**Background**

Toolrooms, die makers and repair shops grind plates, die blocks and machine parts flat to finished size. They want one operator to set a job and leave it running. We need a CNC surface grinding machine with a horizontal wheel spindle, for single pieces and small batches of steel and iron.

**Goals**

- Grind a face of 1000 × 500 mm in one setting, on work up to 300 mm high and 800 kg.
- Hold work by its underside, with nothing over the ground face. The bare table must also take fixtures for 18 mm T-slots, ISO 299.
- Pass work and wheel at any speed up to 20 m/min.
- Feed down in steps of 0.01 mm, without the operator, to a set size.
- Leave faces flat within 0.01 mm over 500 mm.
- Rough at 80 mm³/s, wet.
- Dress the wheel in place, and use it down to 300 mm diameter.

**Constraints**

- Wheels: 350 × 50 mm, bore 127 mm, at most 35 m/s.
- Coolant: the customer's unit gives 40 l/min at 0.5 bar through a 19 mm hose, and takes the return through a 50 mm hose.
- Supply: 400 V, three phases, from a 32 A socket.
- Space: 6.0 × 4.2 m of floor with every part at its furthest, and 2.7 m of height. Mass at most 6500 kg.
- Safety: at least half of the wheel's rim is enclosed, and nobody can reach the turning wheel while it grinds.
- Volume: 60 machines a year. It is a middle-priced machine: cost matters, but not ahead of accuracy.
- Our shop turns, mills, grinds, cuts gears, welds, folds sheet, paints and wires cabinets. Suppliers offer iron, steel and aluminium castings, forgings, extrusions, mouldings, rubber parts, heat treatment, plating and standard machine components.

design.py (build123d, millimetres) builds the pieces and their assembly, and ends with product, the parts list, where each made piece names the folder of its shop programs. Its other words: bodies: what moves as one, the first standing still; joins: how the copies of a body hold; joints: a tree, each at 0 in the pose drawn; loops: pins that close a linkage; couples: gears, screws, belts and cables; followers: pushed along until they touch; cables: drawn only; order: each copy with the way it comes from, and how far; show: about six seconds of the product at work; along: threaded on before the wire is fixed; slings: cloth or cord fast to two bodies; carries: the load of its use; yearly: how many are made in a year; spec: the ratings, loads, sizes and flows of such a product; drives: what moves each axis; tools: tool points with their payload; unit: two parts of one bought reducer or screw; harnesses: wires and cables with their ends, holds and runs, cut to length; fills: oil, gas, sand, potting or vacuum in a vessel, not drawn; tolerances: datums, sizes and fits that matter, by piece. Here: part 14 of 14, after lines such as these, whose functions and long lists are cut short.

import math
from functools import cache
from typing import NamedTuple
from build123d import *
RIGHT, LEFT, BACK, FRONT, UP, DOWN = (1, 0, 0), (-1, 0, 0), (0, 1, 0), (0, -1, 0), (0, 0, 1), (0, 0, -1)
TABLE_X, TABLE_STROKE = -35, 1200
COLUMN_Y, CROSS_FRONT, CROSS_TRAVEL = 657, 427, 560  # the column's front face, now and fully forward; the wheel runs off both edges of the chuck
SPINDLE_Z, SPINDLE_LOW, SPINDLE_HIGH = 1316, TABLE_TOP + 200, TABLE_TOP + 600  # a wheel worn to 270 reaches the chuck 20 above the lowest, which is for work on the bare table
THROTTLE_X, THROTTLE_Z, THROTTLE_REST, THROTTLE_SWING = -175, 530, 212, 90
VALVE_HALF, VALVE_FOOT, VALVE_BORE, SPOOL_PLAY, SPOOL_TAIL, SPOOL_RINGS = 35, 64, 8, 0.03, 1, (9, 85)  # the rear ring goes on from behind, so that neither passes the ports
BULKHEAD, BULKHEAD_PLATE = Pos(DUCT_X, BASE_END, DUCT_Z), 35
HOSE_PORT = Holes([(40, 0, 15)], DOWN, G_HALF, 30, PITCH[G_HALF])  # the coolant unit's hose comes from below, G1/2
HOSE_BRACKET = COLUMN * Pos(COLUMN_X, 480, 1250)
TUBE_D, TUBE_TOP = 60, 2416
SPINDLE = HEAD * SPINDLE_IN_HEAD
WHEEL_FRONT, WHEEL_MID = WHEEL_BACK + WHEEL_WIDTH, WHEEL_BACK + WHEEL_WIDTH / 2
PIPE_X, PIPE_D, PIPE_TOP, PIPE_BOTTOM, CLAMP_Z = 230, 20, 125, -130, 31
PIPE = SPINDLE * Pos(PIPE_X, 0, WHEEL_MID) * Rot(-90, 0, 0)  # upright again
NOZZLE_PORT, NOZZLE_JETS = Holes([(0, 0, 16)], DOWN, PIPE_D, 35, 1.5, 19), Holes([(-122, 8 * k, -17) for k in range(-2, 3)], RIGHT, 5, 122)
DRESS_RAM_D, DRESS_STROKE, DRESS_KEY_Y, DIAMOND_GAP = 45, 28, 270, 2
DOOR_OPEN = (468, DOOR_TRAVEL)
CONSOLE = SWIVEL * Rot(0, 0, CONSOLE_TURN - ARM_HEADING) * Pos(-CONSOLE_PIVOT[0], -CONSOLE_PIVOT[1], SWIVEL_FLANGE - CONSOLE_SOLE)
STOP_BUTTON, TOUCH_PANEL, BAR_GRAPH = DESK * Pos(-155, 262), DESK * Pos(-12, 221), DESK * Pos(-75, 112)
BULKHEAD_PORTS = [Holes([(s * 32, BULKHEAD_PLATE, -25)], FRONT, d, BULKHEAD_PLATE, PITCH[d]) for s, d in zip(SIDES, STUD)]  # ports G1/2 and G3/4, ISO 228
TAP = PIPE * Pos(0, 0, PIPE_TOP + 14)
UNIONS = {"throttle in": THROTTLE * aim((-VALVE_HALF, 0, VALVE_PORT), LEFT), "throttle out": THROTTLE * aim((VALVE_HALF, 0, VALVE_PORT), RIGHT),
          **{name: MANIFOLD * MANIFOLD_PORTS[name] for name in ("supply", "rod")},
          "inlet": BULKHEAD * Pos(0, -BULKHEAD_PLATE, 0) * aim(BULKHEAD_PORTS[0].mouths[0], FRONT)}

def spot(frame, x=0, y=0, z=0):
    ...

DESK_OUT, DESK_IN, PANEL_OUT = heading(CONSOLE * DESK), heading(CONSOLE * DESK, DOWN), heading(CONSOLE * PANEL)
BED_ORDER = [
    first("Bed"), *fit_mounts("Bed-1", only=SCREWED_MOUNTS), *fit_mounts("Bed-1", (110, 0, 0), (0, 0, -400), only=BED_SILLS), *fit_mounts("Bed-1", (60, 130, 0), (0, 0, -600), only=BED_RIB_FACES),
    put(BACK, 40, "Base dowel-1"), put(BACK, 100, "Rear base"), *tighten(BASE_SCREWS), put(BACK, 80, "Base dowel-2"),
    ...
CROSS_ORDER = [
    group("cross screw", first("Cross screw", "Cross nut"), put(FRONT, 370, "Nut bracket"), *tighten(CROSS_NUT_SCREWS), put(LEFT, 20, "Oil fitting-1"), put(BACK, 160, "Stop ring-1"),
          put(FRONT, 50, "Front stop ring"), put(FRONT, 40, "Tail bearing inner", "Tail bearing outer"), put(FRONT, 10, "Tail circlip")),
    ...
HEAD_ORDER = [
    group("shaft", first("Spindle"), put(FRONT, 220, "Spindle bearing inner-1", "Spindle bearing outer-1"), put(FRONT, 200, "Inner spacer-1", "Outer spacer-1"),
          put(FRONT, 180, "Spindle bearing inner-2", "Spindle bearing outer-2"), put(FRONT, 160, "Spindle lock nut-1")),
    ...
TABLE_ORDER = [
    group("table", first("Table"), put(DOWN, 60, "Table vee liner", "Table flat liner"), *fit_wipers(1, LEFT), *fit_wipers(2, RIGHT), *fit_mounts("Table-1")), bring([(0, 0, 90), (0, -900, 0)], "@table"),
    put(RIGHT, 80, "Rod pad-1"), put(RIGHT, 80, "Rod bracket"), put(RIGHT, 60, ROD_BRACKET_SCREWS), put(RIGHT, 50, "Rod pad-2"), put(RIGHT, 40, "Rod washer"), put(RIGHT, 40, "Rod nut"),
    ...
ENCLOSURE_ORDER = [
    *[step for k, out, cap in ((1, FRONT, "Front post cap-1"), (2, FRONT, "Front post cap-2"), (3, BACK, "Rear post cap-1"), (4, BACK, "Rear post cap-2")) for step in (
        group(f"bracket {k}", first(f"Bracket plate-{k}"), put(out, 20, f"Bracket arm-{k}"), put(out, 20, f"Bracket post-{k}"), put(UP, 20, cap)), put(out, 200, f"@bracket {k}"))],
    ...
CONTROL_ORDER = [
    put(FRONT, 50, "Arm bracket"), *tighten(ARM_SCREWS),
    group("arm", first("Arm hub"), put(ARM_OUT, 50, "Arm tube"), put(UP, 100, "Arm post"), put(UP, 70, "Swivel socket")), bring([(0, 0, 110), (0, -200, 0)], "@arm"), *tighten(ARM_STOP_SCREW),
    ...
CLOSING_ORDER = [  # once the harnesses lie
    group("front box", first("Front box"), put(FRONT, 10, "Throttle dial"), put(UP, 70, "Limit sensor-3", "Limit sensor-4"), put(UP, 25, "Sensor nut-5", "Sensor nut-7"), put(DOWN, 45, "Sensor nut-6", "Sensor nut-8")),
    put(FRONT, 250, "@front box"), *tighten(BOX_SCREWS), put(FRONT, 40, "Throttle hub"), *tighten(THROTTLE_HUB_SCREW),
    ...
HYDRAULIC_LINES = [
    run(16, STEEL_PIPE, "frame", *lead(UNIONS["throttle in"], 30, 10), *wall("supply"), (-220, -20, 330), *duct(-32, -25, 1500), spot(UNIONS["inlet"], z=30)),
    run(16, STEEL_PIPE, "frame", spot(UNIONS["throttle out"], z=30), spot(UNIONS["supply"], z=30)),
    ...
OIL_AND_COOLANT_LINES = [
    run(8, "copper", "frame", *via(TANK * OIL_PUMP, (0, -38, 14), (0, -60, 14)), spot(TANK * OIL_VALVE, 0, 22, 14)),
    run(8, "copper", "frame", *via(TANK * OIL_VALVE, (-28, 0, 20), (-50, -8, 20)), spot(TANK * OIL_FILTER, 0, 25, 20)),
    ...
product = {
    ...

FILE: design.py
    "cables": [*HYDRAULIC_LINES, *OIL_AND_COOLANT_LINES],
    "order": [*BED_ORDER, *CROSS_ORDER, *HEAD_ORDER, *TABLE_ORDER, *ENCLOSURE_ORDER, *CONTROL_ORDER, *CLOSING_ORDER],
    "show": [
        {"move": {"down feed": -140, "cross feed": -120, "spindle": -720, "throttle": 70, "coolant tap": 90}, "seconds": 1.2},
        {"move": {"table traverse": 520, "spindle": -1440}, "seconds": 0.8},
        {"move": {"table traverse": -420, "cross feed": 40, "spindle": -2520}, "seconds": 1.2},
        {"move": {"table traverse": 520, "cross feed": 220, "spindle": -3600}, "seconds": 1.2},
        {"move": {"table traverse": 0, "down feed": 120, "cross feed": 300, "spindle": -4320, "throttle": 0, "coolant tap": 0}, "seconds": 1},
        {"move": {"left door": DOOR_OPEN[0], "right door": DOOR_OPEN[1]}, "seconds": 1},
    ],
    "carries": [{"on": ["Pole plate-1"], "newtons": 8830}],
    "fills": [{"in": "Tank body-1", "of": "mineral oil", "litres": 20}],
    "spec": {
        "size": [3900, None, TUBE_TOP],
        "grams": 5200000,
        "volts": 400,
        "watts": 13200,
        "mates": [["Table-1", "T-slot 18"], ["Wheelhead-1", "IEC 132 B5 bell"], ["Motor lantern-1", "servo 130 input"], ["Gear housing-1", "servo 80 input"],
                  ["Manifold-1", "NG10 subplate"], ["Nut bracket-1", "nut housing 40"], ["Nut sleeve-1", "nut housing 32"], ["Console face-1", "22 hole", spot(CONSOLE * STOP_BUTTON), DESK_OUT],
                  ["Wheel hub-1", "wheel arbor 127"], ["Spindle-1", "shaft seat 7014"], ["Cartridge-1", "housing seat 7014"],
                  ["Hose bracket-1", "G1/2 port", spot(HOSE_BRACKET * Pos(HOSE_PORT.mouths[0]), z=-HOSE_PORT.depth), DOWN],
                  *[["Bulkhead-1", size, spot(BULKHEAD, *port.mouths[0]), BACK] for size, port in zip(("G1/2 port", "G3/4 port"), BULKHEAD_PORTS)]],
        "loads": [{"on": "Pole plate-1", "newtons": 8830, "way": DOWN}, {"joint": "spindle", "newton_metres": 49}, {"in": "Cylinder tube-1", "bar": 40},
                  {"on": "Wheel hub-1", "newtons": 800, "way": UP, "at": spot(SPINDLE, z=WHEEL_MID)}],  # at full power the wheel takes 280 N along the work and 800 N square to it
        "work": [{"drive": "dresser lever", "by": "hand", "out": "dresser ram", "travel": 2 * DRESS_STROKE, "newtons": 50},
                 {"drive": "table traverse", "by": "fluid", "out": "table traverse", "travel": TABLE_STROKE, "newtons": 3200, "rated": 4500},  # ways, cut and reversal at full load
                 {"drive": "cross feed", "by": "motor", "out": "cross feed", "travel": CROSS_TRAVEL, "newtons": 2500, "rated": 8000},  # ways and cut
                 {"drive": "down feed", "by": "motor", "out": "down feed", "travel": SPINDLE_HIGH - SPINDLE_LOW, "newtons": 5500, "rated": 18000}],  # the head's weight and its ways
        "flows": [{"of": "hydraulic oil", "bar": 40, "in": spot(UNIONS["throttle in"], z=25), "out": spot(UNIONS["throttle out"], z=25),
                   "open": {"throttle": THROTTLE_SWING}, "shut": {"throttle": 0}, "bore": VALVE_BORE - 1},
                  {"of": "water", "bar": 0.5, "in": spot(TAP, 0, 50, 70), "out": spot(PIPE * Pos(NOZZLE_JETS.mouths[2]), 5, 0, PIPE_BOTTOM),  # coolant emulsion, from hose to jet
                   "open": {"coolant tap": 90}, "shut": {"coolant tap": 0}, "bore": NOZZLE_JETS.d}],
    },
}
